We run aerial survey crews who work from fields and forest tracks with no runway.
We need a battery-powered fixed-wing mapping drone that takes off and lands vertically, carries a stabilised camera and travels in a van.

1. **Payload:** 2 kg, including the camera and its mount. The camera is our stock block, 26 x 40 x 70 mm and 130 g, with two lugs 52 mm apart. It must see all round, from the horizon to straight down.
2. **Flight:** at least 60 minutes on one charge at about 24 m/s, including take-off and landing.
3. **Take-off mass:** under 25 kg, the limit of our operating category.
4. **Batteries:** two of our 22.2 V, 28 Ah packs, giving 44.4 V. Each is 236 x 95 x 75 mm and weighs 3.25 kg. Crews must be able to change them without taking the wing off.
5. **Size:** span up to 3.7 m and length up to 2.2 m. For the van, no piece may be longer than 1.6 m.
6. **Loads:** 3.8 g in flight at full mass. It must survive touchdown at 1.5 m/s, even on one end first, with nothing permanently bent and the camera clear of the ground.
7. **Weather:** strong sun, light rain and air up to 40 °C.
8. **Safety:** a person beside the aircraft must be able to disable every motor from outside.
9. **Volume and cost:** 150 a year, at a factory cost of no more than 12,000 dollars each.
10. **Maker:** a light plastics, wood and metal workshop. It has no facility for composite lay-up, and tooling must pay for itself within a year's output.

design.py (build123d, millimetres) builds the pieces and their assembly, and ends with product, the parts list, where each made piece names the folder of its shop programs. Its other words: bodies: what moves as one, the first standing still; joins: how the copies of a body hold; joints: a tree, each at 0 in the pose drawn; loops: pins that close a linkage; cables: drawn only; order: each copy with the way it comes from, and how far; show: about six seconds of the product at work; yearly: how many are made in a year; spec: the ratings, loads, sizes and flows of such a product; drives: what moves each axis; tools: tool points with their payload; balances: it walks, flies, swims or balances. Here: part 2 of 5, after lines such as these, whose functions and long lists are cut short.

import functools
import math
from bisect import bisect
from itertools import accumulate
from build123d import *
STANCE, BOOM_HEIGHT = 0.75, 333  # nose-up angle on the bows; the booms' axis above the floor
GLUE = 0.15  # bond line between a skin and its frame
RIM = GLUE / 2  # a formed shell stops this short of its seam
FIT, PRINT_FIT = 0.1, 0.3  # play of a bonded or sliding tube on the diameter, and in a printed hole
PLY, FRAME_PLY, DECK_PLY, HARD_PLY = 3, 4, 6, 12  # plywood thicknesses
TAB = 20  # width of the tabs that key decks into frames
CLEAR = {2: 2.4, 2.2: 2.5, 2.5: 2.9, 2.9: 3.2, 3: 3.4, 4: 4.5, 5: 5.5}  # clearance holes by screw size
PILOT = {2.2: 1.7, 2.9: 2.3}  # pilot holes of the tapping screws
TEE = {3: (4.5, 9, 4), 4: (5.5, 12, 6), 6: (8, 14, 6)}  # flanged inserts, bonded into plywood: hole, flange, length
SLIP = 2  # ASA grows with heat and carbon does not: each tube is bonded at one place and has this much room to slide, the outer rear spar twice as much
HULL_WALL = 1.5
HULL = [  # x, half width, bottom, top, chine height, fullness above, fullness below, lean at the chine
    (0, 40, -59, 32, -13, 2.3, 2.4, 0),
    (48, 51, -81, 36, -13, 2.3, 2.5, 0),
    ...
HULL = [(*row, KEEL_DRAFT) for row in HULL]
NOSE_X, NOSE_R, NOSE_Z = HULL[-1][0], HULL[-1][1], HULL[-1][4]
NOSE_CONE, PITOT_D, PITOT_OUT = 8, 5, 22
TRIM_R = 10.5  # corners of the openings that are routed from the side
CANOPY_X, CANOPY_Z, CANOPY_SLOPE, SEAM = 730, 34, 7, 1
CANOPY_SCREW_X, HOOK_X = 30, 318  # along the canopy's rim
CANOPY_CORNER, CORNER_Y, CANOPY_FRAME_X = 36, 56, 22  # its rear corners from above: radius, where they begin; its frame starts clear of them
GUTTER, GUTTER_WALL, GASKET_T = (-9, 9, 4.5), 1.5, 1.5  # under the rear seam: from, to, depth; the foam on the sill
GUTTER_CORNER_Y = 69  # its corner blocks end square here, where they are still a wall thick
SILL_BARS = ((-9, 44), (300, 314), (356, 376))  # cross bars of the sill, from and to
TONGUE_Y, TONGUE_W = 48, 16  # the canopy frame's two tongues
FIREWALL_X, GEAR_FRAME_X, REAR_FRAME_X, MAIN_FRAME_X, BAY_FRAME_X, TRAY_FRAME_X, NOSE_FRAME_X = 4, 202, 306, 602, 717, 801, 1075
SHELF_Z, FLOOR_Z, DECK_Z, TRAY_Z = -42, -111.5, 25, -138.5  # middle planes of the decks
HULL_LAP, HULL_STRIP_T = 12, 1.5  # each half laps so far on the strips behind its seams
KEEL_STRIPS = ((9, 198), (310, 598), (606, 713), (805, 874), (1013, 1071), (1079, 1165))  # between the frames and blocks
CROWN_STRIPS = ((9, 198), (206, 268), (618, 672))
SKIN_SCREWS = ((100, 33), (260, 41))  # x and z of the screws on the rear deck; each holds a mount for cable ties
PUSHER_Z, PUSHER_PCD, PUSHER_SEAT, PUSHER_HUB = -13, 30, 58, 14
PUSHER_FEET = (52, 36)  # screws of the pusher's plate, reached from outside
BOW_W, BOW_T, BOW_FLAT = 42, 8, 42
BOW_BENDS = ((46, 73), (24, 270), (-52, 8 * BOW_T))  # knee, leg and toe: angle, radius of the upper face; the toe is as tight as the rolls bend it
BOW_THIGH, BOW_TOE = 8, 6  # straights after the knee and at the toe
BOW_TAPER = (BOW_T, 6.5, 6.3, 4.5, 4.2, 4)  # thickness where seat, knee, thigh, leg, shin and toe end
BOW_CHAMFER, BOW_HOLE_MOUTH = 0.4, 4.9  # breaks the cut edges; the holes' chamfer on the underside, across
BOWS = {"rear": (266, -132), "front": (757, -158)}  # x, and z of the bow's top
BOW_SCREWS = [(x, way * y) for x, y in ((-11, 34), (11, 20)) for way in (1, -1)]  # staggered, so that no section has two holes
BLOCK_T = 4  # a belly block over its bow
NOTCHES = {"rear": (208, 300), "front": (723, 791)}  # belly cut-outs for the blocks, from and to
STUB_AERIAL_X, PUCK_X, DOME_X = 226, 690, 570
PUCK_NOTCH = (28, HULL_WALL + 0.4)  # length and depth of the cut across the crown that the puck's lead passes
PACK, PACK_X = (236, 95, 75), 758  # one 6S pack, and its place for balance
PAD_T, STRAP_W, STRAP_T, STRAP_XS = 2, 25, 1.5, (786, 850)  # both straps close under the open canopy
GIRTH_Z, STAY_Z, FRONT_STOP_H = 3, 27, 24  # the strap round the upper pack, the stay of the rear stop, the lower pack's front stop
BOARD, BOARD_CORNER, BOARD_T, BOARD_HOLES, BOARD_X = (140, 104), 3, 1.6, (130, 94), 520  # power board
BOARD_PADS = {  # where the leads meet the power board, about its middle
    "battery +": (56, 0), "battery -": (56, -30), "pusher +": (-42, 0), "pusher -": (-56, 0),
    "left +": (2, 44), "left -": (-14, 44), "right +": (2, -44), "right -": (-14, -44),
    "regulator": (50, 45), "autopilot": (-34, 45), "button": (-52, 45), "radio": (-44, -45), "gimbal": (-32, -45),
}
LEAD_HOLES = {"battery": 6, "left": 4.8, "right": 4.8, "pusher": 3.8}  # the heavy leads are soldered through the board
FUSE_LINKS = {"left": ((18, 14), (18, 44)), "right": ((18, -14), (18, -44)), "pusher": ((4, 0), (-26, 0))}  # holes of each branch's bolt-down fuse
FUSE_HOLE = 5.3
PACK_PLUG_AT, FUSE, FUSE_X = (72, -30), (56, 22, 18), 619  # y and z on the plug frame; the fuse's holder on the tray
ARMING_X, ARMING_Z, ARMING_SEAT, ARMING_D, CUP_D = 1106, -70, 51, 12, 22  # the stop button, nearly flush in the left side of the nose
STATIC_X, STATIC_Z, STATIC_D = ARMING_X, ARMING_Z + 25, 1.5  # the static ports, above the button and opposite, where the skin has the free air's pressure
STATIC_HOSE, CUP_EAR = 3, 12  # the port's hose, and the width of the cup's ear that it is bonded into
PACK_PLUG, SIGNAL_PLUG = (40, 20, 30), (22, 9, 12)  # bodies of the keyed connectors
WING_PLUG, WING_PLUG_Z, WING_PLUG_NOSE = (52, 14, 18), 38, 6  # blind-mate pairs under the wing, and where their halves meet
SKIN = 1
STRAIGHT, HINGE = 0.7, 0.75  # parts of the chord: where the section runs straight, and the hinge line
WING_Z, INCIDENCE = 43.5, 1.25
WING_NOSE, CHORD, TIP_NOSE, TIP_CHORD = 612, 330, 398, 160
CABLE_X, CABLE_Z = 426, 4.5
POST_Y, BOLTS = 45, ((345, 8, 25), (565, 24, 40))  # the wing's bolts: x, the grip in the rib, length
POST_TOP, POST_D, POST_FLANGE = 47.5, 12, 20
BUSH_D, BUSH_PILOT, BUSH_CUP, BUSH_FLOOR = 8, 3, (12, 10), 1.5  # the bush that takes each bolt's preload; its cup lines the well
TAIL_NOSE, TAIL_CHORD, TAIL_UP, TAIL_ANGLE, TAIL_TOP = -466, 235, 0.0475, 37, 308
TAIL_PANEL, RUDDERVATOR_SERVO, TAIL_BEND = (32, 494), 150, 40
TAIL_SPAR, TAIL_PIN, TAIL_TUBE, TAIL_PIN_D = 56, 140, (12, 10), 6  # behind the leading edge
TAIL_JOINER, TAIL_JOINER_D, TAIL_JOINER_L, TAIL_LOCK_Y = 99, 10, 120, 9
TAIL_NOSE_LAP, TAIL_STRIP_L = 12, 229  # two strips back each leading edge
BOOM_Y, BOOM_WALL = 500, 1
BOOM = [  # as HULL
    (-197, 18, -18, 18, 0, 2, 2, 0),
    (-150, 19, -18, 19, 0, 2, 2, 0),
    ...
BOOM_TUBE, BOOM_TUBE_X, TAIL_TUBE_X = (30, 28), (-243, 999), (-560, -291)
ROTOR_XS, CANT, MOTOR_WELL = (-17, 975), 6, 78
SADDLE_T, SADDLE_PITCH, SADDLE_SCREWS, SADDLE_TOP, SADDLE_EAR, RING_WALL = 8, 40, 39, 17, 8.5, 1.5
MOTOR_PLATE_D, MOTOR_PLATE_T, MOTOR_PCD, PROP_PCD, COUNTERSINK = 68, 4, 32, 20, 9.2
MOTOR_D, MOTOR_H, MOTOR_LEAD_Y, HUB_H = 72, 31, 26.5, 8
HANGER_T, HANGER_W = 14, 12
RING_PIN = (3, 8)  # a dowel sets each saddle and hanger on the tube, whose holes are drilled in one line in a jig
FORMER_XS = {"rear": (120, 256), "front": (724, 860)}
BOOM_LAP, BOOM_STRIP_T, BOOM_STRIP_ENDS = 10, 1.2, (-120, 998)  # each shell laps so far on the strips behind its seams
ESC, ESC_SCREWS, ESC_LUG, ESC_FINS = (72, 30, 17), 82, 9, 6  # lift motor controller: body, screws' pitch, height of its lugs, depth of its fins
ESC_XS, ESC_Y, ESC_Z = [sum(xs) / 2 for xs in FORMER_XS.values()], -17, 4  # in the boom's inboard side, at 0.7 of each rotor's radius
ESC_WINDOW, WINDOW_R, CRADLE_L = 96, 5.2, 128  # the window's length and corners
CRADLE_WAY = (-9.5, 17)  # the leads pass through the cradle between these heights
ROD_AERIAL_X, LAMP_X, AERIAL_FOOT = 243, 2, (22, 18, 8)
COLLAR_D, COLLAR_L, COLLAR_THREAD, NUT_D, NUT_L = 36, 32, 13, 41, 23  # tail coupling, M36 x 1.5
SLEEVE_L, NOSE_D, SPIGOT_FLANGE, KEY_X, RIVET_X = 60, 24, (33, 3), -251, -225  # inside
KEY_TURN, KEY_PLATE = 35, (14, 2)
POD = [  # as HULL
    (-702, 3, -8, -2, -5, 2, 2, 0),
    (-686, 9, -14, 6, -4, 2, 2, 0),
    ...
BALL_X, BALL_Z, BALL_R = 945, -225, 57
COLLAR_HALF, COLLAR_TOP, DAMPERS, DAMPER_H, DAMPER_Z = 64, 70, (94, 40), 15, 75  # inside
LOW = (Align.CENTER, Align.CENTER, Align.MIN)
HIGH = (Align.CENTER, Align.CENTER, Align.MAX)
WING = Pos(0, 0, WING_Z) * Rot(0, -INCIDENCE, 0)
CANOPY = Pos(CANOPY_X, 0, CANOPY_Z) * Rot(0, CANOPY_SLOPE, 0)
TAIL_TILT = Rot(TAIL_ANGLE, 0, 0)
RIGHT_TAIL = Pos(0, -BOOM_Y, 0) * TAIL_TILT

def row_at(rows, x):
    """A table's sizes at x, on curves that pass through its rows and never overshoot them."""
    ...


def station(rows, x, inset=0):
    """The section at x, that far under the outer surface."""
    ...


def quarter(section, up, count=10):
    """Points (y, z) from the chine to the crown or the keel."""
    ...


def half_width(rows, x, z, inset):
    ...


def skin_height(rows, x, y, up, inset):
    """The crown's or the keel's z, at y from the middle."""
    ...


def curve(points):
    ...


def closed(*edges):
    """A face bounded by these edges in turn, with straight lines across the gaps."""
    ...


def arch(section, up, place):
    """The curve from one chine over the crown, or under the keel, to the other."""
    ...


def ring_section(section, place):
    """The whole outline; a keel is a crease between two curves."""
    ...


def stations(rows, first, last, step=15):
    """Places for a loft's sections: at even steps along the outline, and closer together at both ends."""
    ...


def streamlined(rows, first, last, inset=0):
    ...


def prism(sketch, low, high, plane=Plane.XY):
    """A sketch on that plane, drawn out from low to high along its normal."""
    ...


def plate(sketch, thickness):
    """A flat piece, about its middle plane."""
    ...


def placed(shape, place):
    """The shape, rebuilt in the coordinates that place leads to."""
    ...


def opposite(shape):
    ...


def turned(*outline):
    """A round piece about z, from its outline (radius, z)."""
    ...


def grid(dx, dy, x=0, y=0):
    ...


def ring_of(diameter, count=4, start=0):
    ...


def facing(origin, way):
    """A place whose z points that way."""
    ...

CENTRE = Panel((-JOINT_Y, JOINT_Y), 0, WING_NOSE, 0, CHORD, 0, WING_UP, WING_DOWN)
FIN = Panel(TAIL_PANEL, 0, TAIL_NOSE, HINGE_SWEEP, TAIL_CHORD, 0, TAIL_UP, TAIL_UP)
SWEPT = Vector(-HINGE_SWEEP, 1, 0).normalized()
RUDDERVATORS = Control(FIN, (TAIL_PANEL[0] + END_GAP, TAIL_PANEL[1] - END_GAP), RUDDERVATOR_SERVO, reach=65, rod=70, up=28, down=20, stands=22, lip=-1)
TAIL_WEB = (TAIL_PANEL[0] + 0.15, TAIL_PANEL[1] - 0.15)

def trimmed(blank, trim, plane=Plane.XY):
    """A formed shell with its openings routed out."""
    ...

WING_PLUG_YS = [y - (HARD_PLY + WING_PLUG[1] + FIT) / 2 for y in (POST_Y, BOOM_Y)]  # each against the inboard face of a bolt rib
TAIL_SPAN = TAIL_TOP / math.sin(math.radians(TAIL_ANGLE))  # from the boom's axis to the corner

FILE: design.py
TAIL_KNEE = TAIL_SPAN - TAIL_BEND * math.tan(math.radians(TAIL_ANGLE / 2))  # where the bend starts
TAIL_SPAR_ENDS, TAIL_PIN_L, TAIL_CABLE = (18, TAIL_PANEL[1] + 14), 30, 84
TOP_NOSE = FIN.nose(TAIL_KNEE)


def on_fin(behind, y):
    """A place that far behind the tail's leading edge, whose z runs along the swept span."""
    return facing((FIN.nose(y) - behind, y, 0), SWEPT)


@functools.cache
def make_right_tail_outer_skin():
    return trimmed(FIN.skin(1), RUDDERVATORS.skin_trim(1))


@functools.cache
def make_right_tail_inner_skin():
    return trimmed(FIN.skin(-1), RUDDERVATORS.skin_trim(-1))


def make_left_tail_outer_skin():
    return opposite(make_right_tail_outer_skin())


def make_left_tail_inner_skin():
    return opposite(make_right_tail_inner_skin())


def make_tail_rib():
    outline = FIN.rib_outline(0, PLY, RUDDERVATORS.rib_end(0))
    with BuildSketch() as rib:
        add(outline)
        for behind, d in ((TAIL_SPAR, TAIL_TUBE[0]), (TAIL_PIN, TAIL_PIN_D)):
            with Locations((TAIL_NOSE - behind, 0)):
                SlotOverall(d + 0.5, d + 2 * FIT, mode=Mode.SUBTRACT)  # the spar runs through at the sweep's angle
        with Locations((TAIL_NOSE - TAIL_CABLE - 13, 0)):
            SlotOverall(44, 12, mode=Mode.SUBTRACT)
        with Locations((TAIL_NOSE - TAIL_NOSE_LAP - 1, 0)):
            Rectangle(30, 30, align=(Align.MIN, Align.CENTER), mode=Mode.SUBTRACT)  # for the nose strips
    return plate(rib.sketch, PLY)


def make_tail_nose_strip():
    """Both skins lap on it at the leading edge; x = 0 is that edge."""
    outline = FIN.section(0, SKIN + GLUE, TAIL_NOSE_LAP / TAIL_CHORD, lambda p: Vector(p.X - TAIL_NOSE, p.Z))
    with BuildSketch() as section:
        add(outline)
        Polygon((-4, 0), (-5, 1.6), (-TAIL_NOSE_LAP - 1, 4.2), (-TAIL_NOSE_LAP - 1, -4.2), (-5, -1.6), align=None, mode=Mode.SUBTRACT)
    return prism(section.sketch, -TAIL_STRIP_L / 2, TAIL_STRIP_L / 2, Plane.XZ)


def make_tail_web():
    return plate(RUDDERVATORS.web_outline(*TAIL_WEB), PLY)


def fin_cell(y, first, last, wall=1.3):
    """A hollow in the printed ends of the tail, between two parts of the chord."""
    us = [first + (last - first) * k / 4 for k in range(5)]
    return closed(curve([FIN.point(y, u, 1, wall) for u in us]), curve([FIN.point(y, u, -1, wall) for u in us[::-1]]))


@functools.cache
def make_right_tail_pod():
    """Takes the tail tube, and carries the root of the panel; in the panel's coordinates."""
    root, front = TAIL_PANEL[0], POD[-1][0]
    with BuildPart() as pod:
        add(placed(streamlined(POD, POD[0][0], front), TAIL_TILT.inverse()))
        loft([FIN.section(y) for y in (-2, root)], ruled=True)
        with Locations(facing((front, 0, 0), (-1, 0, 0))):
            Cylinder((BOOM_TUBE[0] + PRINT_FIT) / 2, front - TAIL_TUBE_X[0], align=LOW, mode=Mode.SUBTRACT)
        with Locations(TAIL_TILT.inverse() * facing((TAIL_TUBE_X[0], 0, -1), (-1, 0, 0))):
            Cone(12.5, 9, 90, align=LOW, mode=Mode.SUBTRACT)
        for behind, d, y in ((TAIL_SPAR, TAIL_TUBE[0], TAIL_SPAR_ENDS[0]), (TAIL_PIN, TAIL_PIN_D, root - TAIL_PIN_L / 2)):
            with Locations(on_fin(behind, y)):
                Cylinder((d + PRINT_FIT) / 2, 40, align=LOW, mode=Mode.SUBTRACT)
        with Locations(on_fin(TAIL_CABLE + 26, 0)):
            Box(22, 11, 40, align=LOW, mode=Mode.SUBTRACT)  # way for the servo's lead
    return pod.part


def make_left_tail_pod():
    return opposite(make_right_tail_pod())


def tail_top_half():
    """From the panel's end round the bend to the middle of the flat top, in aircraft coordinates."""
    cells = ((0.29, 0.36), (0.465, 0.54), (0.63, 0.75), (0.76, 0.88), (0.04, 0.11))

    def hollowed(y):
        return Face(FIN.section(y).outer_wire(), [fin_cell(y, *cell).outer_wire() for cell in cells])

    knee = RIGHT_TAIL * hollowed(TAIL_KNEE)
    bend = Axis((RIGHT_TAIL * Pos(0, TAIL_KNEE, -TAIL_BEND)).position, (-1, 0, 0))
    level = knee.rotate(bend, TAIL_ANGLE)
    with BuildPart() as top:
        extrude(knee, amount=(TAIL_KNEE - TAIL_PANEL[1]) / SWEPT.Y, dir=-SWEPT.rotate(Axis.X, TAIL_ANGLE))
        revolve(knee, bend, TAIL_ANGLE)
        extrude(level, amount=-level.center().Y, dir=(0, 1, 0))
        for behind, d, y in ((TAIL_SPAR, TAIL_TUBE[0], TAIL_SPAR_ENDS[1] + SLIP), (TAIL_PIN, TAIL_PIN_D, TAIL_PANEL[1] + TAIL_PIN_L / 2 + 1)):
            with Locations(RIGHT_TAIL * on_fin(behind, y)):
                Cylinder((d + PRINT_FIT) / 2, 30, align=HIGH, mode=Mode.SUBTRACT)
        for behind, d, depth in ((TAIL_JOINER, TAIL_JOINER_D, TAIL_JOINER_L / 2 + 1), (TAIL_SPAR, TAIL_PIN_D, TAIL_PIN_L / 2 + 1)):
            with Locations(facing((TOP_NOSE - behind, 0, TAIL_TOP), (0, -1, 0))):
                Cylinder((d + PRINT_FIT) / 2, depth, align=LOW, mode=Mode.SUBTRACT)
    return top.part


TAIL_LOCK = Pos(TOP_NOSE - TAIL_JOINER, -TAIL_LOCK_Y, TAIL_TOP + 10.5)


def make_right_tail_top():
    with BuildPart() as top:
        add(tail_top_half())
        with Locations(TAIL_LOCK):
            Cylinder(4.5, 5, align=LOW, mode=Mode.SUBTRACT)  # seat of the thumb screw
            Cylinder(CLEAR[4] / 2, 18, align=HIGH, mode=Mode.SUBTRACT)
    return top.part


def make_left_tail_top():
    return opposite(tail_top_half())


def make_tail_joiner():
    r, half = TAIL_JOINER_D / 2, TAIL_JOINER_L / 2
    with BuildPart() as rod:
        add(turned((0, -half), (r - 1, -half), (r, 1 - half), (r, half - 1), (r - 1, half), (0, half)))
        with Locations(Location((0, 0, TAIL_LOCK_Y), (90, 0, 0))):
            Cylinder(4 / 2, 2 * r, mode=Mode.SUBTRACT)  # M4
    return rod.part


# ================================================================ fuselage
INSIDE = HULL_WALL + GLUE
SIDE_VIEW = Plane.XZ


@functools.cache
def hull(inset=0):
    """The fuselage as a solid, or the room that far inside it."""
    past = 0.5 * bool(inset)
    return streamlined(HULL, -past, NOSE_X + past, inset)


def hull_side(x, inset=0):
    """The left side at x: from the keel by the chine to the crown."""
    section = station(HULL, x, inset)
    return [[(x, max(y, RIM), z) for y, z in side] for side in (quarter(section, False)[::-1], quarter(section, True))]


@functools.cache
def hull_blank():
    """The left half as it is formed."""
    sections = []
    for x in stations(HULL, 0, NOSE_X - RIM):
        outer, inner = hull_side(x), hull_side(x, HULL_WALL)
        sections.append(closed(*map(curve, outer), *(curve(points[::-1]) for points in inner[::-1])))
    with BuildPart() as half:
        loft(sections)
    return half.part


def belly_notch(first, last, top, shrink=0):
    with BuildSketch() as notch:
        with Locations(((first + last) / 2, top - shrink)):
            RectangleRounded(last - first - 2 * shrink, 70, TRIM_R - shrink, align=(Align.CENTER, Align.MAX))
    return notch.sketch


def canopy_point(x, z):
    p = (CANOPY * Pos(x, 0, z)).position
    return p.X, p.Z


def saddle_outline():
    """The wing's seat, seen from the side."""
    under = [(WING * Pos(CENTRE.point(0, u, -1, -SEAM))).position for u in (STRAIGHT, 0.6, 0.5, 0.4, 0.3, 0.2, 0.12, 0.06, 0.032)]
    behind = (WING * Pos(CENTRE.point(0, 1.2, -1, -SEAM))).position
    under = [(p.X, p.Z) for p in under]
    front = (WING * Pos(WING_NOSE + 1.5, 0, 0)).position.X
    with BuildSketch() as saddle:
        with BuildLine():
            Polyline((front, under[-1][1] + TRIM_R + 2), (front, 110), (behind.X, 110), (behind.X, behind.Z), under[0])
            Spline(*under)
            RadiusArc(under[-1], (front, under[-1][1] + TRIM_R + 2), -TRIM_R - 2)
        make_face()
    return saddle.sketch


def canopy_opening(gap=SEAM):
    """Seen from the side, in the canopy's coordinates."""
    with BuildSketch() as opening:
        with Locations((-gap, -gap)):
            RectangleRounded(470, 130, 3.2, align=(Align.MIN, Align.MIN))
    return opening.sketch


def puck_notch(gap=0):
    with BuildSketch() as notch:
        with Locations((PUCK_X, row_at(HULL, PUCK_X)[2] - PUCK_NOTCH[1] + gap)):
            RectangleRounded(PUCK_NOTCH[0] - 2 * gap, 40, TRIM_R - gap, align=(Align.CENTER, Align.MIN))
    return notch.sketch


def hull_trim(button):
    """Seen from the side: the canopy's opening, the wing's saddle, and the cut-outs in crown and belly."""
    saddle, opening, notch = saddle_outline(), canopy_opening(), puck_notch()
    with BuildSketch() as trim:
        add(saddle)
        with Locations(Location((CANOPY_X, CANOPY_Z), -CANOPY_SLOPE)):
            add(opening)
        for name, (first, last) in NOTCHES.items():
            add(belly_notch(first, last, BOWS[name][1] + BLOCK_T))
        add(belly_notch(BALL_X - COLLAR_HALF, BALL_X + COLLAR_HALF, BALL_Z + COLLAR_TOP))
        add(notch)
        if button:
            with Locations((ARMING_X, ARMING_Z)):
                Circle((CUP_D + 2 * PRINT_FIT) / 2)
    return trim.sketch


def on_hull(x, z):
    """A place on the left side, whose z points out of the skin."""
    rate_x, rate_z = (half_width(HULL, x + dx, z + dz, 0) - half_width(HULL, x - dx, z - dz, 0) for dx, dz in ((0.5, 0), (0, 0.5)))
    return facing((x, half_width(HULL, x, z, 0), z), (-rate_x, 1, -rate_z))


def fuselage_half(button):
    shell, places = trimmed(hull_blank(), hull_trim(button), SIDE_VIEW).fix(), [on_hull(*at) for at in SKIN_SCREWS]
    with BuildPart() as half:
        add(shell)
        with Locations(places):
            Cylinder(CLEAR[2.9] / 2, 4 * HULL_WALL, mode=Mode.SUBTRACT)
        with Locations(on_hull(STATIC_X, STATIC_Z)):
            Cylinder(STATIC_D / 2, 4 * HULL_WALL, mode=Mode.SUBTRACT)
    return half.part


def make_left_fuselage_half():
    return fuselage_half(button=True)


def make_right_fuselage_half():
    return opposite(fuselage_half(button=False))


def make_tie_mount():
    """Under z = 0, the inside of the skin."""
    with BuildPart() as mount:
        with Locations((-4, 0)):
            Box(16, 7, 9, align=HIGH)
        chamfer(mount.edges().group_by(Axis.Z)[-1], 1.5)
        Cylinder(PILOT[2.9] / 2, 9, align=HIGH, mode=Mode.SUBTRACT)
        with Locations((-7.5, 0, -5.5)):
            Box(5, 7, 2.5, mode=Mode.SUBTRACT)  # for the tie
    return mount.part


def hull_strip(first, last, up):
    """Bonded behind the seam along the crown or the keel."""
    ys, sections = [HULL_LAP * k / 3 for k in range(-3, 4)], []
    for x in (first + (last - first) * k / 8 for k in range(9)):
        outer, inner = ([(x, y, skin_height(HULL, x, y, up, inset)) for y in ys] for inset in (INSIDE, INSIDE + HULL_STRIP_T))
        sections.append(closed(curve(outer[:4]), curve(outer[3:]), curve(inner[:2:-1]), curve(inner[3::-1])))
    with BuildPart() as strip:
        loft(sections)
    return strip.part


def make_keel_strip_a():
    return hull_strip(*KEEL_STRIPS[0], False)


def make_keel_strip_b():
    return hull_strip(*KEEL_STRIPS[1], False)


def make_keel_strip_c():
    return hull_strip(*KEEL_STRIPS[2], False)


def make_keel_strip_d():
    return hull_strip(*KEEL_STRIPS[3], False)


def make_keel_strip_e():
    return hull_strip(*KEEL_STRIPS[4], False)


def make_keel_strip_f():
    return hull_strip(*KEEL_STRIPS[5], False)


def make_crown_strip_a():
    return hull_strip(*CROWN_STRIPS[0], True)


def make_crown_strip_b():
    return hull_strip(*CROWN_STRIPS[1], True)


def make_crown_strip_c():
    return hull_strip(*CROWN_STRIPS[2], True)


STATIC_MOUTH = (on_hull(STATIC_X, STATIC_Z) * Pos(0, 0, -INSIDE)).position  # where the static port comes out behind the skin


def make_button_cup():
    """Flush with the left side of the nose; its flange is bonded inside the skin, and has an ear that seals the hose behind the static port."""
    seat = facing((ARMING_X, ARMING_SEAT - 3, ARMING_Z), (0, 1, 0))
    with BuildPart() as flange:
        with BuildSketch(SIDE_VIEW.offset(-seat.position.Y)):
            with Locations((ARMING_X, ARMING_Z)):
                Circle(CUP_D / 2 + 4)
            SlotCenterPoint((STATIC_MOUTH.X, (ARMING_Z + STATIC_MOUTH.Z) / 2), (STATIC_MOUTH.X, STATIC_MOUTH.Z), CUP_EAR)
        extrude(amount=-40)
    steps = [step & streamlined(HULL, ARMING_X - 40, ARMING_X + 40, inset) for step, inset in ((seat * Cylinder(CUP_D / 2, 40, align=LOW), 0), (flange.part, INSIDE))]
    with BuildPart() as cup:
        add(steps)
        with Locations(seat):
            Cylinder((ARMING_D + PRINT_FIT) / 2, 10, mode=Mode.SUBTRACT)
            with Locations((0, 0, 3)):
                Cylinder(CUP_D / 2 - 2, 40, align=LOW, mode=Mode.SUBTRACT)
        with Locations(facing(STATIC_MOUTH, (0, 1, 0))):
            Cylinder((STATIC_HOSE + PRINT_FIT) / 2, 40, mode=Mode.SUBTRACT)
    return cup.part


def make_static_socket():
    """Bonded inside the right side of the nose; it seals the hose behind the second static port."""
    seat = facing((STATIC_MOUTH.X, ARMING_SEAT - 3, STATIC_MOUTH.Z), (0, 1, 0))
    ear = seat * Cylinder(CUP_EAR / 2, 40, align=LOW) & streamlined(HULL, ARMING_X - 40, ARMING_X + 40, INSIDE)
    with BuildPart() as socket:
        add(ear)
        with Locations(seat):
            Cylinder((STATIC_HOSE + PRINT_FIT) / 2, 40, mode=Mode.SUBTRACT)
    return opposite(socket.part)


def make_saddle_seal():
    """A bead on the saddle's rim, which cures against the waxed wing."""
    span, wing = (CENTRE.nose(0) - CHORD - 30, WING_NOSE + 30), CENTRE.section(0, place=lambda p: Vector(p.X, p.Z))
    saddle, rim = saddle_outline(), streamlined(HULL, *span, 0.2) - streamlined(HULL, span[0] - 5, span[1] + 5, 4)
    with BuildSketch() as gap:
        add(saddle)
        with Locations(Location((0, WING_Z), INCIDENCE)):
            add(wing, mode=Mode.SUBTRACT)
            with Locations((WING_NOSE - CHORD + 3, 0)):
                Rectangle(200, 200, align=(Align.MAX, Align.CENTER), mode=Mode.SUBTRACT)
            with Locations((WING_NOSE - 20, 0)):
                Rectangle(CHORD, 100, align=(Align.MAX, Align.MIN), mode=Mode.SUBTRACT)
    with BuildPart() as bead:
        add(rim)
        add(prism(gap.sketch, -150, 150, SIDE_VIEW), mode=Mode.INTERSECT)
        with Locations([(BOLTS[0][0], way * POST_Y, POST_TOP) for way in (1, -1)]):
            Cylinder(POST_D / 2 + 0.5, 40, mode=Mode.SUBTRACT)
    return bead.part


def canopy_body(inset, below):
    """The top of the fuselage in the canopy's coordinates, from that far under its rim."""
    with BuildPart() as body:
        add(placed(hull(inset), CANOPY.inverse()))
        with Locations((-below, 0, -below)):
            Box(480, 300, 150, align=(Align.MIN, Align.CENTER, Align.MIN), mode=Mode.INTERSECT)
    return body.part


def canopy_blank():
    with BuildPart() as canopy:
        add(canopy_body(0, -RIM))
        add(canopy_body(HULL_WALL, 2), mode=Mode.SUBTRACT)
    return canopy.part


def canopy_corners(gap):
    """Seen from above: what lies outside the canopy's two rear corners, by that gap."""
    with BuildSketch() as corners:
        with Locations((-10, CORNER_Y)):
            Rectangle(CANOPY_CORNER + 10, 60, align=(Align.MIN, Align.MIN))
        with Locations((CANOPY_CORNER - 0.5, CORNER_Y)):
            Circle(CANOPY_CORNER + gap, mode=Mode.SUBTRACT)
        mirror(about=Plane.XZ)
    return corners.sketch


def canopy_trim():
    corners = canopy_corners(0)
    with BuildSketch() as trim:
        add(corners)
        with Locations((CANOPY_SCREW_X, 0)):
            Circle(4.25)
    return trim.sketch


def make_canopy():
    return trimmed(canopy_blank(), canopy_trim())


def make_canopy_gutter():
    """Catches the rain under the rear seam and leads it out over the sill; it also rounds the opening's corners."""
    (first, last, depth), foot = GUTTER, -SEAM + GLUE

    def room(inset):
        return placed(streamlined(HULL, CANOPY_X - 40, CANOPY_X + 70, inset), CANOPY.inverse())

    def arch_of(inset, start, end):
        """The room's section at the seam, drawn out the way the canopy slides."""
        face = (room(inset) & Pos(0, 0, foot) * Box(20, 300, 100, align=(Align.MIN, Align.CENTER, Align.MIN))).faces().sort_by(Axis.X)[0]
        return Solid.extrude(Pos(start, 0, 0) * face, (end - start, 0, 0))

    floor, opening = INSIDE + depth, prism(canopy_opening(SEAM - GLUE), -150, 150, SIDE_VIEW)
    band, trough = arch_of(INSIDE, first, last) & room(INSIDE - 0.05), arch_of(0, -3, last - GUTTER_WALL) - arch_of(floor - GUTTER_WALL, first, last)
    corners, hollow = room(0) & opening & prism(canopy_corners(SEAM), -10, 100), arch_of(floor, first - 1, CANOPY_CORNER + 1)
    with BuildPart() as gutter:
        add(corners)
        Box(4 * CANOPY_CORNER, 2 * GUTTER_CORNER_Y, 100, mode=Mode.SUBTRACT)
        add(band - trough)
        add(hollow, mode=Mode.SUBTRACT)
        split(bisect_by=Plane.YZ.offset(CANOPY_CORNER / 2), keep=Keep.BOTTOM)
    return gutter.part


def rim_outline(first, last, z, inset):
    """The room inside the skin, on a plane parallel to the canopy's rim."""
    xs = [first + (last - first) * math.sin(k * math.pi / 36) for k in range(19)]
    side = [(x, half_width(HULL, *canopy_point(x, z), inset)) for x in xs]
    return closed(curve(side), curve([(x, -y) for x, y in side[::-1]]))


def make_canopy_frame():
    with BuildSketch() as frame:
        add(rim_outline(CANOPY_FRAME_X, SILL_BARS[2][1] - 8, PLY, INSIDE))
        add(rim_outline(SILL_BARS[0][1], SILL_BARS[1][0], PLY, INSIDE + 10), mode=Mode.SUBTRACT)
        with Locations((6, TONGUE_Y), (6, -TONGUE_Y)):
            RectangleRounded(44, TONGUE_W, 3)
        with Locations((CANOPY_SCREW_X, 0)):
            Circle(CLEAR[4] / 2, mode=Mode.SUBTRACT)
        with Locations((HOOK_X + 8.1, 0)):
            Rectangle(30, 20 + PRINT_FIT, align=(Align.MAX, Align.CENTER), mode=Mode.SUBTRACT)
    return plate(frame.sketch, PLY)


def sill_sketch(first, last, inset, hole):
    with BuildSketch() as sill:
        add(rim_outline(first, last, -SEAM, inset))
        add(rim_outline(SILL_BARS[0][1], SILL_BARS[1][0], 0, INSIDE + 10), mode=Mode.SUBTRACT)
        with Locations(((SILL_BARS[1][1] + SILL_BARS[2][0]) / 2, 0)):
            RectangleRounded(SILL_BARS[2][0] - SILL_BARS[1][1], 26, 2, mode=Mode.SUBTRACT)  # for the hook
        with Locations((CANOPY_SCREW_X, 0)):
            Circle(hole / 2, mode=Mode.SUBTRACT)
    return sill.sketch

def make_canopy_sill():
    return plate(sill_sketch(SILL_BARS[0][0], SILL_BARS[2][1], HULL_WALL + GLUE / 2, TEE[4][0]), DECK_PLY)


def make_canopy_gasket():
    """The canopy's frame squeezes it by a third."""
    return plate(sill_sketch(CANOPY_FRAME_X, SILL_BARS[2][1] - 10, INSIDE + 3, TEE[4][0]), GASKET_T)


PILLAR_SEAT = 34


def make_canopy_pillar():
    """Bonded between the canopy and its frame; the screw's head sinks into its top."""
    with BuildPart() as pillar:
        with Locations((CANOPY_SCREW_X, 0, PLY)):
            Cylinder(7, 60, align=LOW)
            Cylinder(CLEAR[4] / 2, 60, align=LOW, mode=Mode.SUBTRACT)
            with Locations((0, 0, PILLAR_SEAT)):
                Cylinder(4, 60, align=LOW, mode=Mode.SUBTRACT)
        add(canopy_body(INSIDE, 0), mode=Mode.INTERSECT)
    return pillar.part


def make_canopy_hook():
    """Keyed into the canopy's frame; it slides back under the sill's bar."""
    under = -SEAM - DECK_PLY - 0.4
    with BuildPart() as hook:
        with BuildSketch(Plane.XZ):
            Polygon((-4, PLY), (0, PLY), (0, under), (-10, under), (-12, under - 1), (-12, under - 4), (8, under - 4), (8, PLY), (12, PLY), (12, PLY + 2.5), (-4, PLY + 2.5), align=None)
        extrude(amount=10, both=True)
    return hook.part


def frame_outline(x, thickness):
    """The section inside the skin, on the frame's smaller face."""
    a, b = (station(HULL, x + way * thickness / 2, INSIDE) for way in (-1, 1))
    small = [min(a[0], b[0]), max(a[1], b[1]), min(a[2], b[2]), *station(HULL, x)[3:]]
    return ring_section(small, lambda y, z: (y, z))


def frame(x, thickness, slots=(), openings=(), holes=(), top=None):
    """A cross frame. slots: (y, z, height) for tabs; openings: (y, z, width, height, radius); holes: (y, z, diameter)."""
    with BuildSketch() as outline:
        add(frame_outline(x, thickness))
        if top is not None:
            with Locations((0, top)):
                Rectangle(300, 300, align=(Align.CENTER, Align.MIN), mode=Mode.SUBTRACT)
        for y, z, height in slots:
            with Locations((y, z)):
                Rectangle(TAB + 0.2, height + 0.2, mode=Mode.SUBTRACT)
        for y, z, width, height, radius in openings:
            with Locations((y, z)):
                RectangleRounded(width, height, radius, mode=Mode.SUBTRACT)
        for y, z, diameter in holes:
            with Locations((y, z)):
                Circle(diameter / 2, mode=Mode.SUBTRACT)
    return plate(outline.sketch, thickness)


def pair(y, *rest):
    return [(y, *rest), (-y, *rest)]


GEAR_PLATE_Z = {name: z + BLOCK_T + DECK_PLY / 2 for name, (x, z) in BOWS.items()}
DECK_TAB_Y, FLOOR_TAB_Y, TRAY_TAB_Y, STAY_TAB_Y = 40, 40, 25, 20


def make_firewall():
    """Cooling air comes in round the camera's neck, and the pusher draws it out through these openings."""
    holes = [(0, PUSHER_Z, 12), *[(y, z, TEE[4][0]) for y, z in grid(*PUSHER_FEET, 0, PUSHER_Z)], (0, 19, 12)]
    return frame(FIREWALL_X, DECK_PLY, [(0, SHELF_Z + 0.75, PLY + 1.5)], pair(30, PUSHER_Z, 9, 24, 4), holes)


def pusher_plate_sketch():
    with BuildSketch() as cross:
        Circle(22)
        for x, y in grid(*PUSHER_FEET)[2:]:
            SlotCenterPoint((0, 0), (x, y), 11)
        Circle(6, mode=Mode.SUBTRACT)
    return cross.sketch


def make_pusher_plate():
    with BuildPart() as cross:
        add(plate(pusher_plate_sketch(), MOTOR_PLATE_T))
        with Locations(grid(*PUSHER_FEET)):
            Hole(CLEAR[4] / 2)
        with Locations([Location((x, y, -MOTOR_PLATE_T / 2), (180, 0, 0)) for x, y in ring_of(PUSHER_PCD, start=45)]):
            CounterSinkHole(CLEAR[4] / 2, COUNTERSINK / 2, counter_sink_angle=90)
    return cross.part


def make_gear_frame():
    return frame(GEAR_FRAME_X, FRAME_PLY, pair(40, SHELF_Z, PLY), [(0, -2, 96, 56, 24), (0, -80, 90, 50, 22)])


def make_rear_frame():
    slots = [(0, GEAR_PLATE_Z["rear"], DECK_PLY), *pair(FLOOR_TAB_Y, FLOOR_Z, PLY), *pair(DECK_TAB_Y, DECK_Z, DECK_PLY)]
    return frame(REAR_FRAME_X, FRAME_PLY, slots, [(0, -44, 144, 108, 36)], top=DECK_Z + 16)


def make_main_frame():
    slots = [*pair(FLOOR_TAB_Y, FLOOR_Z, PLY), *pair(DECK_TAB_Y, DECK_Z, DECK_PLY), *pair(TRAY_TAB_Y, TRAY_Z, PLY)]
    return frame(MAIN_FRAME_X, FRAME_PLY, slots, [(0, -44, 172, 114, 30)], top=DECK_Z + 16)


def make_bay_frame():
    tongues = canopy_point(BAY_FRAME_X - CANOPY_X, PLY / 2)[1]
    tray_and_packs = (0, TRAY_Z - PLY / 2 + PACK[2] + 5, 118, 2 * PACK[2] + 10, 1)
    openings = [tray_and_packs, *pair(TONGUE_Y, tongues, TONGUE_W + 1, PLY + 0.9, 0.5), *pair(75, -80, 18, 44, 8)]
    openings += pair(*PACK_PLUG_AT, 14, 34, 6)  # for the packs' leads
    return frame(BAY_FRAME_X, FRAME_PLY, [(0, GEAR_PLATE_Z["front"], DECK_PLY), *pair(STAY_TAB_Y, STAY_Z, PLY)], openings)


def make_tray_frame():
    return frame(TRAY_FRAME_X, FRAME_PLY, [(0, GEAR_PLATE_Z["front"], DECK_PLY)], top=TRAY_Z - PLY / 2)


SENSOR_AT = (32, -85)


def make_nose_frame():
    return frame(NOSE_FRAME_X, FRAME_PLY, openings=[(-14, -85, 60, 84, 26)], top=-26)


def deck_sketch(first, last, z, thickness, tabs, widest=200, margin=INSIDE):
    """A level plate between two x, as wide as the skin allows. tabs: (x, y, length) through the frames."""
    xs = [first + (last - first) * k / 8 for k in range(9)]
    side = [(x, min(widest, *(half_width(HULL, x, z + way * thickness / 2, margin) for way in (-1, 1)))) for x in xs]
    with BuildSketch() as deck:
        if all(y == widest for x, y in side):
            with Locations(((first + last) / 2, 0)):
                Rectangle(last - first, 2 * widest)
        else:
            add(closed(curve(side), curve([(x, -y) for x, y in side[::-1]])))
        for x, y, length in tabs:
            with Locations((x, y)):
                Rectangle(length, TAB)
    return deck.sketch


def tabs_at(x, y, thickness=FRAME_PLY):
    return [(x, side, thickness) for side in {y, -y}]


def between(rear, front):
    return rear + FRAME_PLY / 2, front - FRAME_PLY / 2


PUSHER_ESC, PUSHER_ESC_X = (84, 36, 18), 412  # across the floor, under two driver holes in the wing deck
UNITS = {"radio": ((50, 32, 14), (350, -42)), "receiver": ((50, 32, 12), (350, 0)), "regulator": ((50, 32, 12), (350, 42))}  # size, place on the floor


def lugs(size, x=0, y=0):
    """The two screws at the ends of a boxed unit."""
    return [(x + way * (size[0] / 2 + 4), y) for way in (-1, 1)]


def lugs_across(size, x):
    return [(x, y) for y, _ in lugs(size)]


def make_pusher_shelf():
    """Leads the pusher's thrust from the firewall into the sides and the gear frame."""
    tabs = tabs_at(FIREWALL_X, 0, DECK_PLY) + tabs_at(GEAR_FRAME_X, 40)
    with BuildSketch() as shelf:
        add(deck_sketch(FIREWALL_X + DECK_PLY / 2, GEAR_FRAME_X - FRAME_PLY / 2, SHELF_Z, PLY, tabs))
        with Locations((48, 0)):
            SlotOverall(56, 36, mode=Mode.SUBTRACT)
        with Locations((138, 0)):
            SlotOverall(96, 80, mode=Mode.SUBTRACT)
    return plate(shelf.sketch, PLY)


def bow_screws(x=0):
    return [(x + dx, y) for dx, y in BOW_SCREWS]


def gear_plate(name, first, last, tabs):
    with BuildSketch() as seat:
        add(deck_sketch(first, last, GEAR_PLATE_Z[name], DECK_PLY, tabs))
        with Locations(bow_screws(BOWS[name][0])):
            Circle(TEE[4][0] / 2, mode=Mode.SUBTRACT)
        if name == "rear":
            with Locations((STUB_AERIAL_X, 0)):
                Circle(TEE[6][0] / 2, mode=Mode.SUBTRACT)
    return plate(seat.sketch, DECK_PLY)


def make_rear_gear_plate():
    return gear_plate("rear", *between(GEAR_FRAME_X, REAR_FRAME_X), tabs_at(REAR_FRAME_X, 0))


def make_front_gear_plate():
    return gear_plate("front", *between(BAY_FRAME_X, TRAY_FRAME_X), tabs_at(BAY_FRAME_X, 0) + tabs_at(TRAY_FRAME_X, 0))


def make_avionics_floor():
    tabs = tabs_at(REAR_FRAME_X, FLOOR_TAB_Y) + tabs_at(MAIN_FRAME_X, FLOOR_TAB_Y)
    with BuildSketch() as floor:
        add(deck_sketch(*between(REAR_FRAME_X, MAIN_FRAME_X), FLOOR_Z, PLY, tabs))
        with Locations(grid(*BOARD_HOLES, BOARD_X)):
            Circle(CLEAR[3] / 2, mode=Mode.SUBTRACT)
        with Locations([spot for size, at in UNITS.values() for spot in lugs(size, *at)] + lugs_across(PUSHER_ESC, PUSHER_ESC_X)):
            Circle(TEE[3][0] / 2, mode=Mode.SUBTRACT)
        with Locations((BOARD_X, 0)):
            RectangleRounded(100, 64, 12, mode=Mode.SUBTRACT)  # air under the power board
    return plate(floor.sketch, PLY)


def make_autopilot_plate():
    with BuildSketch() as deck:
        RectangleRounded(BOARD[0], 50, 4)
        with Locations((-BOARD_HOLES[0] / 2, 0), (BOARD_HOLES[0] / 2, 0)):
            RectangleRounded(12, BOARD_HOLES[1] + 12, 5)
        with Locations(grid(*BOARD_HOLES)):
            Circle(CLEAR[3] / 2, mode=Mode.SUBTRACT)
    return plate(deck.sketch, PLY)


def make_autopilot_pad():
    with BuildSketch() as pad:
        RectangleRounded(80, 40, 3)
    return plate(pad.sketch, 4)


def make_wing_deck():
    tabs = tabs_at(REAR_FRAME_X, DECK_TAB_Y) + tabs_at(MAIN_FRAME_X, DECK_TAB_Y)
    with BuildSketch() as deck:
        add(deck_sketch(*between(REAR_FRAME_X, MAIN_FRAME_X), DECK_Z, DECK_PLY, tabs))
        with Locations([(x, way * POST_Y) for x, grip, length in BOLTS for way in (1, -1)]):
            Circle((POST_D + 2 * FIT) / 2, mode=Mode.SUBTRACT)
        with Locations([(CABLE_X, way * WING_PLUG_YS[0]) for way in (1, -1)]):
            Rectangle(WING_PLUG[0] + 0.4, WING_PLUG[1] + 0.4, mode=Mode.SUBTRACT)
        with Locations(lugs_across(PUSHER_ESC, PUSHER_ESC_X)):
            Circle(4, mode=Mode.SUBTRACT)  # for a screwdriver
        for x, size in ((354, (72, 52)), (378, (24, 110)), (505, (84, 120)), (540, (92, 52))):
            with Locations((x, 0)):
                RectangleRounded(*size, 10, mode=Mode.SUBTRACT)
    return plate(deck.sketch, DECK_PLY)


POST_L, POST_TAPPED = POST_TOP - DECK_Z + DECK_PLY / 2, 18


def post_outline():
    r, flange = POST_D / 2, POST_FLANGE / 2
    return [(r - 0.5, 0), (r, -0.5), (r, -POST_L), (flange, -POST_L), (flange, -POST_L - 2)]


def make_wing_post():
    """Its flange bears under the wing deck; tapped M5 under the seat for the bush's pilot."""
    thread = [(4.2 / 2, -POST_L - 2), (4.2 / 2, -POST_TAPPED), (5 / 2, -POST_TAPPED), (5 / 2, -BUSH_PILOT)]
    return turned((BUSH_D / 2, -BUSH_PILOT), (BUSH_D / 2, 0), *post_outline(), *thread)


PACK_Z = TRAY_Z + PLY / 2 + PAD_T
PACK_ZS = (PACK_Z, PACK_Z + PACK[2] + PAD_T)
STOP_X, PLUG_FRAME_X = PACK_X - (PACK[0] + DECK_PLY) / 2 - 0.5, PACK_X + (PACK[0] + FRAME_PLY) / 2 + 0.5


def make_battery_tray():
    with BuildSketch() as tray:
        add(deck_sketch(*between(MAIN_FRAME_X, PLUG_FRAME_X), TRAY_Z, PLY, tabs_at(MAIN_FRAME_X, TRAY_TAB_Y) + tabs_at(PLUG_FRAME_X, TRAY_TAB_Y), 58))
        with Locations([(x, way * (PACK[1] + STRAP_T) / 2) for x in STRAP_XS for way in (1, -1)]):
            RectangleRounded(STRAP_W + 2, 4, 1.5, mode=Mode.SUBTRACT)
        with Locations([(STOP_X, way * TRAY_TAB_Y) for way in (1, -1)]):
            Rectangle(DECK_PLY + 0.2, TAB + 0.2, mode=Mode.SUBTRACT)
        with Locations(lugs_across(FUSE, FUSE_X)):
            Circle(TEE[3][0] / 2, mode=Mode.SUBTRACT)
    return plate(tray.sketch, PLY)


def make_battery_stop():
    """Behind both packs; the girth strap draws the upper one against it."""
    foot = TRAY_Z + PLY / 2
    with BuildSketch() as stop:
        with Locations((0, foot)):
            Rectangle(PACK[1], STAY_Z + PLY / 2 - foot, align=(Align.CENTER, Align.MIN))
        fillet(stop.vertices().group_by(Axis.Y)[-1], 8)
        with Locations(pair(TRAY_TAB_Y, TRAY_Z)):
            Rectangle(TAB, PLY)
        with Locations(pair(STAY_TAB_Y, STAY_Z)):
            Rectangle(TAB + 0.2, PLY + 0.2, mode=Mode.SUBTRACT)
        with Locations([(0, z + PACK[2] / 2 - 8) for z in PACK_ZS]):
            RectangleRounded(62, 40, 12, mode=Mode.SUBTRACT)
    return plate(stop.sketch, DECK_PLY)


def make_stop_stay():
    """Ties the stop's top to the bay frame."""
    first, last = STOP_X + DECK_PLY / 2, BAY_FRAME_X - FRAME_PLY / 2
    with BuildSketch() as stay:
        add(deck_sketch(first, last, STAY_Z, PLY, tabs_at(STOP_X, STAY_TAB_Y, DECK_PLY) + tabs_at(BAY_FRAME_X, STAY_TAB_Y), 36))
        with Locations(((first + last) / 2, 0)):
            RectangleRounded(52, 36, 10, mode=Mode.SUBTRACT)
    return plate(stay.sketch, PLY)


def make_plug_frame():
    """Its low middle stops the lower pack; its cheeks hold the packs' sockets, which face the empty bay under the canopy."""
    way_in = (0, TRAY_Z + PLY / 2 + FRONT_STOP_H + 100, PACK[1] + 11, 200, 3)
    openings = [way_in, *pair(*PACK_PLUG_AT, PACK_PLUG[1] + 0.3, PACK_PLUG[0] + 0.3, 0.3), *pair(72, -86, 18, 40, 8)]
    return frame(PLUG_FRAME_X, FRAME_PLY, pair(TRAY_TAB_Y, TRAY_Z, PLY), openings, top=4)


def make_battery_pad():
    with BuildSketch() as pad:
        RectangleRounded(PACK[0] - 10, PACK[1] - 10, 5)
    return plate(pad.sketch, PAD_T)


def belly_piece(first, last, top):
    """What fills a cut-out in the belly, flush with the skin."""
    with BuildPart() as block:
        add(prism(belly_notch(first, last, top, GLUE / 3), -120, 120, SIDE_VIEW))
        add(hull(), mode=Mode.INTERSECT)
        skin = block.faces().filter_by(GeomType.BSPLINE)
        fillet([edge for edge in skin.edges() if abs(edge.center().Y) > 1], 0.4)  # no feather edge
    return block.part


def belly_block(name):
    x, z = BOWS[name]
    with BuildPart() as block:
        add(belly_piece(*NOTCHES[name], z + BLOCK_T))
        with Locations((x, 0, z)):
            Box(BOW_W + 0.6, 300, 40, align=HIGH, mode=Mode.SUBTRACT)  # the bow's channel
            with Locations(BOW_SCREWS):
                Cylinder(CLEAR[4] / 2, 20, mode=Mode.SUBTRACT)
        if name == "rear":
            with Locations((STUB_AERIAL_X, 0, z + 1)):
                Cylinder(3.2, 20, mode=Mode.SUBTRACT)
                Cylinder(5.5, 20, align=HIGH, mode=Mode.SUBTRACT)
    return block.part


def make_rear_belly_block():
    return belly_block("rear")


def make_front_belly_block():
    return belly_block("front")


def bow_shin(name):
    """The straight above the toe that brings the bow down to the floor."""
    x, z = BOWS[name]
    tilt = math.radians(STANCE)
    height = (BOOM_HEIGHT + (x - BOW_W / 2) * math.sin(tilt)) / math.cos(tilt) + z
    heading, drop = 0, BOW_THIGH * math.sin(math.radians(BOW_BENDS[0][0]))
    for angle, radius in BOW_BENDS:
        drop += radius * abs(math.cos(math.radians(heading)) - math.cos(math.radians(heading + angle)))
        heading += angle
    drop += BOW_TAPER[-1] * math.cos(math.radians(heading))
    return (height - drop) / math.sin(math.radians(BOW_BENDS[0][0] + BOW_BENDS[1][0]))


def bow_under(run, part, depth):
    """The point that deep under a run of a bow's upper face."""
    return run @ part + (run % part).rotate(Axis.Z, -90) * depth


def bow_outline(name):
    """Seen from ahead. The underside tapers from the seat to a flat sole."""
    with BuildSketch() as outline:
        with BuildLine():
            runs = [Line((0, 0), (BOW_FLAT, 0))]
            for (angle, radius), straight in zip(BOW_BENDS, (BOW_THIGH, bow_shin(name), BOW_TOE)):
                bend = JernArc(runs[-1] @ 1, runs[-1] % 1, radius, -angle)
                runs += [bend, Line(bend @ 1, bend @ 1 + (bend % 1) * straight)]
            Polyline((0, 0), (0, -BOW_T), (BOW_FLAT, -BOW_T))
            for run, thick, thin in zip(runs[1:], BOW_TAPER, BOW_TAPER[1:]):
                if isinstance(run, Line):
                    Line(bow_under(run, 0, thick), bow_under(run, 1, thin))
                else:
                    ThreePointArc(bow_under(run, 0, thick), bow_under(run, 0.5, (thick + thin) / 2), bow_under(run, 1, thin))
            heel, tip = bow_under(runs[-1], 0, BOW_TAPER[-1]), runs[-1] @ 1
            Polyline(heel, (tip.X, heel.Y), tip)
        make_face()
        mirror(about=Plane.YZ)
    return outline.sketch


def bow(name):
    outline = bow_outline(name)
    with BuildPart() as strip:
        with BuildSketch(Plane.YZ):
            add(outline)
        extrude(amount=BOW_W / 2, both=True)
        chamfer(strip.faces().filter_by(Axis.X).edges(), BOW_CHAMFER)
        with Locations([Location((x, y, -BOW_T), (180, 0, 0)) for x, y in BOW_SCREWS]):
            CounterSinkHole(CLEAR[4] / 2, BOW_HOLE_MOUTH / 2, BOW_T, counter_sink_angle=90)
    return strip.part


def make_rear_bow():
    return bow("rear")


def make_front_bow():
    return bow("front")


NOSE_SPIGOT, PITOT_BORE = (4.8, 6), PITOT_D + FIT  # the spigot's radius and length


def nose_cone_outline():
    r, length = NOSE_SPIGOT
    return [(r - 0.5, -length), (r, 0.5 - length), (r, 0), (NOSE_R, 0), (NOSE_R - 0.3, 0.6), (PITOT_BORE / 2 + 0.9, NOSE_CONE)]


def make_nose_cone():
    return turned((PITOT_BORE / 2, -NOSE_SPIGOT[1]), *nose_cone_outline(), (PITOT_BORE / 2, NOSE_CONE))


PUCK_Z = row_at(HULL, PUCK_X)[2] + 4


def make_puck_foot():
    """A saddle on the fuselage's crown, with a level seat for the compass puck and a tongue that closes the notch against rain."""
    crown = Pos(0, 0, GLUE) * streamlined(HULL, PUCK_X - 60, PUCK_X + 60) - prism(puck_notch(GLUE), -50, 50, SIDE_VIEW)
    with BuildPart() as foot:
        with Locations((PUCK_X, 0, PUCK_Z)):
            Cylinder(23, 12, align=HIGH)
            Cylinder(5, 12, align=HIGH, mode=Mode.SUBTRACT)
        add(crown, mode=Mode.SUBTRACT)
    return foot.part


def make_power_board():
    with BuildPart() as board:
        with BuildSketch():
            RectangleRounded(*BOARD, BOARD_CORNER)
            with Locations(grid(*BOARD_HOLES)):
                Circle(3.2 / 2, mode=Mode.SUBTRACT)
            for load, d in LEAD_HOLES.items():
                with Locations(BOARD_PADS[f"{load} +"], BOARD_PADS[f"{load} -"]):
                    Circle(d / 2, mode=Mode.SUBTRACT)
            with Locations([spot for link in FUSE_LINKS.values() for spot in link]):
                Circle(FUSE_HOLE / 2, mode=Mode.SUBTRACT)
        extrude(amount=BOARD_T)
    return board.part


# ================================================================ booms, about the tube's axis
BOOM_PLUG_Y = WING_PLUG_YS[1] - BOOM_Y


def boom_half(side, inset=0, below=0, past=0):
    """The upper (1) or lower (-1) half as a solid, carried on that far across the parting."""
    sections = []
    for x in stations(BOOM, BOOM[0][0] - past, BOOM[-1][0] - inset):
        top = arch(station(BOOM, x, inset), side > 0, lambda y, z: (x, y, z if below else side * max(side * z, RIM)))
        feet = [Edge.make_line(*[Vector(x, p.Y + math.copysign(0.08 * below, p.Y), -side * below) for p in (top @ 1, top @ 0)])] if below else []
        sections.append(closed(top, *feet))
    with BuildPart() as half:
        loft(sections)
    return half.part


def boom_blank(side):
    with BuildPart() as shell:
        add(boom_half(side))
        add(boom_half(side, BOOM_WALL, 2, 1), mode=Mode.SUBTRACT)
    return shell.part


def boom_trim(side):
    """Of the left boom, whose inboard side is -y."""
    with BuildSketch() as trim:
        with Locations([(x, ESC_Y + 1) for x in ESC_XS]):
            RectangleRounded(ESC_WINDOW, 30, WINDOW_R, align=(Align.CENTER, Align.MAX))
        if side > 0:
            with Locations([(x, 0) for x in ROTOR_XS]):
                Circle(MOTOR_WELL / 2)
            with Locations([(x, 0) for x, grip, length in BOLTS]):
                RectangleRounded(HANGER_T + 2 * SLIP, HANGER_W + 5, 3)
            with Locations((CABLE_X, BOOM_PLUG_Y)):
                RectangleRounded(WING_PLUG[0] + 2 * SLIP, WING_PLUG[1] + 3, 3.2)
        else:
            with Locations((ROD_AERIAL_X, 0), (LAMP_X, 0)):
                Circle(3.1)
            with Locations([spot for x in ROTOR_XS for spot in grid(SADDLE_PITCH, SADDLE_SCREWS, x)]):
                SlotOverall(12, 10, rotation=90)  # the saddles' screws come out this way, and rain
    return trim.sketch


@functools.cache
def make_left_boom_upper_shell():
    return trimmed(boom_blank(1), boom_trim(1))


@functools.cache
def make_left_boom_lower_shell():
    return trimmed(boom_blank(-1), boom_trim(-1))


def make_right_boom_upper_shell():
    return opposite(make_left_boom_upper_shell())


def make_right_boom_lower_shell():
    return opposite(make_left_boom_lower_shell())


def strip_section(x, at):
    """Behind the seam on the boom's +y side: the section at x, drawn at that place along the boom."""
    zs = [BOOM_LAP * k / 3 for k in range(-3, 4)]
    outer, inner = ([(at, half_width(BOOM, x, z, BOOM_WALL + GLUE + t), z) for z in zs] for t in (0, BOOM_STRIP_T))
    return closed(curve(outer[:4]), curve(outer[3:]), curve(inner[:2:-1]), curve(inner[3::-1]))


def straight_strip(length):
    with BuildPart() as strip:
        extrude(strip_section(ESC_XS[1], 0), amount=length / 2, both=True)
    return strip.part


def strip_stations(first, last):
    """The shells' own, so that the bond line stays even."""
    return [x for x in stations(BOOM, BOOM[0][0] - 1, BOOM[-1][0] - BOOM_WALL) if first - 45 < x < last + 20]


def pod_strip(first, last):
    with BuildPart() as strip:
        loft([strip_section(x, x) for x in strip_stations(first, last)])
        with Locations(((first + last) / 2, 0)):
            Box(last - first, 100, 100, mode=Mode.INTERSECT)
    return strip.part


POD_STRIPS = {"rear": (BOOM_STRIP_ENDS[0], FORMER_XS["rear"][0] - 4), "front": (FORMER_XS["front"][1] + 4, BOOM_STRIP_ENDS[1])}
LONG_STRIP_L = (FORMER_XS["front"][0] - FORMER_XS["rear"][1]) / 2 - 4


def make_short_boom_strip():
    return straight_strip(CRADLE_L)


def make_long_boom_strip():
    return straight_strip(LONG_STRIP_L)


@functools.cache
def make_left_rear_pod_strip():
    return pod_strip(*POD_STRIPS["rear"])


@functools.cache
def make_left_front_pod_strip():
    return pod_strip(*POD_STRIPS["front"])


def make_right_rear_pod_strip():
    return opposite(make_left_rear_pod_strip())


def make_right_front_pod_strip():
    return opposite(make_left_front_pod_strip())


def boom_former(x):
    with BuildSketch() as former:
        add(ring_section(station(BOOM, x, BOOM_WALL + GLUE), lambda y, z: (y, z)))
        Circle(BOOM_TUBE[0] / 2 + FIT, mode=Mode.SUBTRACT)
        with Locations((25, 5)):
            SlotOverall(16, 10, mode=Mode.SUBTRACT)  # for the thin leads
        with Locations((-25, ESC_Z)):
            RectangleRounded(16, 27, 2, mode=Mode.SUBTRACT)  # and the heavy ones
    return plate(former.sketch, PLY)


def make_rear_former():
    return boom_former(FORMER_XS["rear"][0])


def make_front_former():
    return boom_former(FORMER_XS["front"][0])


def make_boom_end_ring():
    with BuildSketch() as ring:
        Circle(BOOM[0][1] - BOOM_WALL - GLUE / 2)
        Circle(BOOM_TUBE[0] / 2 + FIT, mode=Mode.SUBTRACT)
    return plate(ring.sketch, PLY)


TUBE_BORE, PIN_HOLE = BOOM_TUBE[0] + FIT, RING_PIN[0] + 0.02
RING_PINS = [(x + way * SADDLE_PITCH / 2) for x in ROTOR_XS for way in (-1, 1)] + [x for x, grip, length in BOLTS]


def pin_seat(lean):
    """On the rim of a ring that leans outward by that angle, across the tube from the coupling's screws; z points inward."""
    return Rot(0, 0, lean - KEY_TURN) * Location((0, -BOOM_TUBE[0] / 2 - RING_WALL, 0), (-90, 0, 0))


def saddle_sketch():
    with BuildSketch() as saddle:
        Circle(BOOM_TUBE[0] / 2 + RING_WALL)
        with Locations((0, SADDLE_TOP)):
            Rectangle(SADDLE_SCREWS + 8, SADDLE_EAR, align=(Align.CENTER, Align.MAX))
        fillet([v for v in saddle.vertices() if abs(v.X) < BOOM_TUBE[0] / 2], 1.6)
    return saddle.sketch


def make_motor_saddle():
    with BuildPart() as saddle:
        add(plate(saddle_sketch(), SADDLE_T))
        Hole(TUBE_BORE / 2)
        with Locations([Location((way * SADDLE_SCREWS / 2, SADDLE_TOP, 0), (90, 0, 0)) for way in (1, -1)]):
            Cylinder(CLEAR[3] / 2, SADDLE_EAR + 1, align=LOW, mode=Mode.SUBTRACT)
        with Locations(pin_seat(CANT)):
            Cylinder(PIN_HOLE / 2, 4 * RING_WALL, mode=Mode.SUBTRACT)
    return saddle.part


HANGER_TAP = 18


def hanger_sketch():
    with BuildSketch() as hanger:
        Circle(BOOM_TUBE[0] / 2 + RING_WALL)
        with Locations((0, 3)):
            Circle(BOOM_TUBE[0] / 2 + RING_WALL + 1)
        Rectangle(HANGER_W, POST_TOP, align=(Align.CENTER, Align.MIN))
        fillet([v for v in hanger.vertices() if 10 < v.Y < 30], 6)
    return hanger.sketch


def make_boom_hanger():
    with BuildPart() as hanger:
        add(plate(hanger_sketch(), HANGER_T))
        Hole(TUBE_BORE / 2)
        with Locations(Location((0, POST_TOP, 0), (90, 0, 0))):
            Cylinder(5 / 2, HANGER_TAP, align=LOW, mode=Mode.SUBTRACT)  # M5
            Cylinder(4.2 / 2, HANGER_TAP + 3, align=LOW, mode=Mode.SUBTRACT)
            Cylinder(BUSH_D / 2, BUSH_PILOT, align=LOW, mode=Mode.SUBTRACT)  # for the bush's pilot
        with Locations(pin_seat(0)):
            Cylinder(PIN_HOLE / 2, 4 * RING_WALL, mode=Mode.SUBTRACT)
    return hanger.part


def motor_plate_sketch():
    with BuildSketch() as disc:
        Circle(MOTOR_PLATE_D / 2)
        Circle(7, mode=Mode.SUBTRACT)
        with Locations((0, -MOTOR_PLATE_D / 2), (0, MOTOR_PLATE_D / 2)):
            RectangleRounded(16, MOTOR_PLATE_D - 2 * MOTOR_LEAD_Y + 7, 3, mode=Mode.SUBTRACT)  # the motor's leads, and air
    return disc.sketch


def make_motor_plate():
    with BuildPart() as disc:
        add(plate(motor_plate_sketch(), MOTOR_PLATE_T))
        with Locations(grid(SADDLE_PITCH, SADDLE_SCREWS)):
            Hole(3 / 2)  # M3
        with Locations([Location((x, y, -MOTOR_PLATE_T / 2), (180, 0, 0)) for x, y in ring_of(MOTOR_PCD)]):
            CounterSinkHole(CLEAR[4] / 2, COUNTERSINK / 2, counter_sink_angle=90)
    return disc.part


def esc_cradle(x):
    """Fills a window in the boom's side and laps inside both shells; the controller's fins stand out of it into the rotor's wash."""

    def run(inset, length, edge):
        outline = ring_section(station(BOOM, x, inset), lambda y, z: (y, z))
        return prism(outline & Pos(edge, 0) * Rectangle(50, 100, align=(Align.MAX, Align.CENTER)), -length / 2, length / 2, Plane.YZ)

    inside, back, seat = BOOM_WALL + GLUE, ESC_Y + 1.5, facing((0, ESC_Y, ESC_Z), (0, -1, 0))
    window = Pos(0, ESC_Y + 1 - GLUE) * RectangleRounded(ESC_WINDOW - 2, 30, WINDOW_R - 0.5, align=(Align.CENTER, Align.MAX))
    flush, lap = run(0, ESC_WINDOW, back) & prism(window, -50, 50), run(inside, CRADLE_L, back)
    way = Pos(0, 0, CRADLE_WAY[0]) * Box(CRADLE_L + 2, 100, CRADLE_WAY[1] - CRADLE_WAY[0], align=LOW)
    channel = (run(inside + BOOM_STRIP_T, CRADLE_L + 2, ESC_Y) & way) - Pos(0, 0, ESC_Z) * Box(ESC_WINDOW - 2, 100, 8)  # for the leads, past both screws
    with BuildPart() as cradle:
        add([flush, lap])
        add(channel, mode=Mode.SUBTRACT)
        with Locations(seat):
            Box(ESC[0] + 1, ESC[1] + 1, ESC[2], align=LOW, mode=Mode.SUBTRACT)
            with Locations((0, 0, ESC_LUG)):
                Box(ESC_SCREWS + 9, 8.6, ESC[2], align=LOW, mode=Mode.SUBTRACT)
                with GridLocations(ESC_SCREWS, 0, 2, 1):
                    Cylinder(PILOT[2.9] / 2, ESC_LUG, align=HIGH, mode=Mode.SUBTRACT)
    return cradle.part


def make_rear_controller_cradle():
    return esc_cradle(ESC_XS[0])


def make_front_controller_cradle():
    return esc_cradle(ESC_XS[1])


def make_plug_seat():
    """Bonded on the tube, under the boom's plug."""
    with BuildPart() as seat:
        with Locations((0, BOOM_PLUG_Y + 3, WING_PLUG_Z - WING_PLUG[2])):
            Box(WING_PLUG[0], WING_PLUG[1] + 2, 14, align=HIGH)
        Cylinder(TUBE_BORE / 2, 200, rotation=(0, 90, 0), mode=Mode.SUBTRACT)
    return seat.part


def make_aerial_foot():
    """A saddle under the boom, with a socket for the rod aerial."""
    belly = prism(ring_section(station(BOOM, ROD_AERIAL_X), lambda y, z: (y, z - 2 * GLUE)), -50, 50, Plane.YZ)
    with BuildPart() as foot:
        with BuildSketch(Plane.XY.offset(BOOM[0][2] + 2)):
            SlotOverall(*AERIAL_FOOT[:2])
        extrude(amount=-AERIAL_FOOT[2] - 2, taper=12)
        add(belly, mode=Mode.SUBTRACT)
        Cylinder((10 + PRINT_FIT) / 2, 100, mode=Mode.SUBTRACT)
    return foot.part


# ---------------------------------------------------------------- tail coupling: z points aft
SLEEVE_D, SOCKET_BORE, THREAD_ROOT = BOOM_TUBE[1] - FIT, NOSE_D + FIT, 33.2
SOCKET_L = COLLAR_L + COLLAR_THREAD
KEY_Z, RIVET_Z, SPIGOT_L, SPIGOT_BORE = BOOM_TUBE_X[0] - KEY_X, BOOM_TUBE_X[0] - RIVET_X, SOCKET_L - 2, 20
SOCKET_SEAT, SOCKET_WAY, COLLAR_RELIEF, COLLAR_PITCH = 14, 22, 3, 1.5
PLUG_KEY = (11, 16)  # the tail plug's rib, behind the key screw
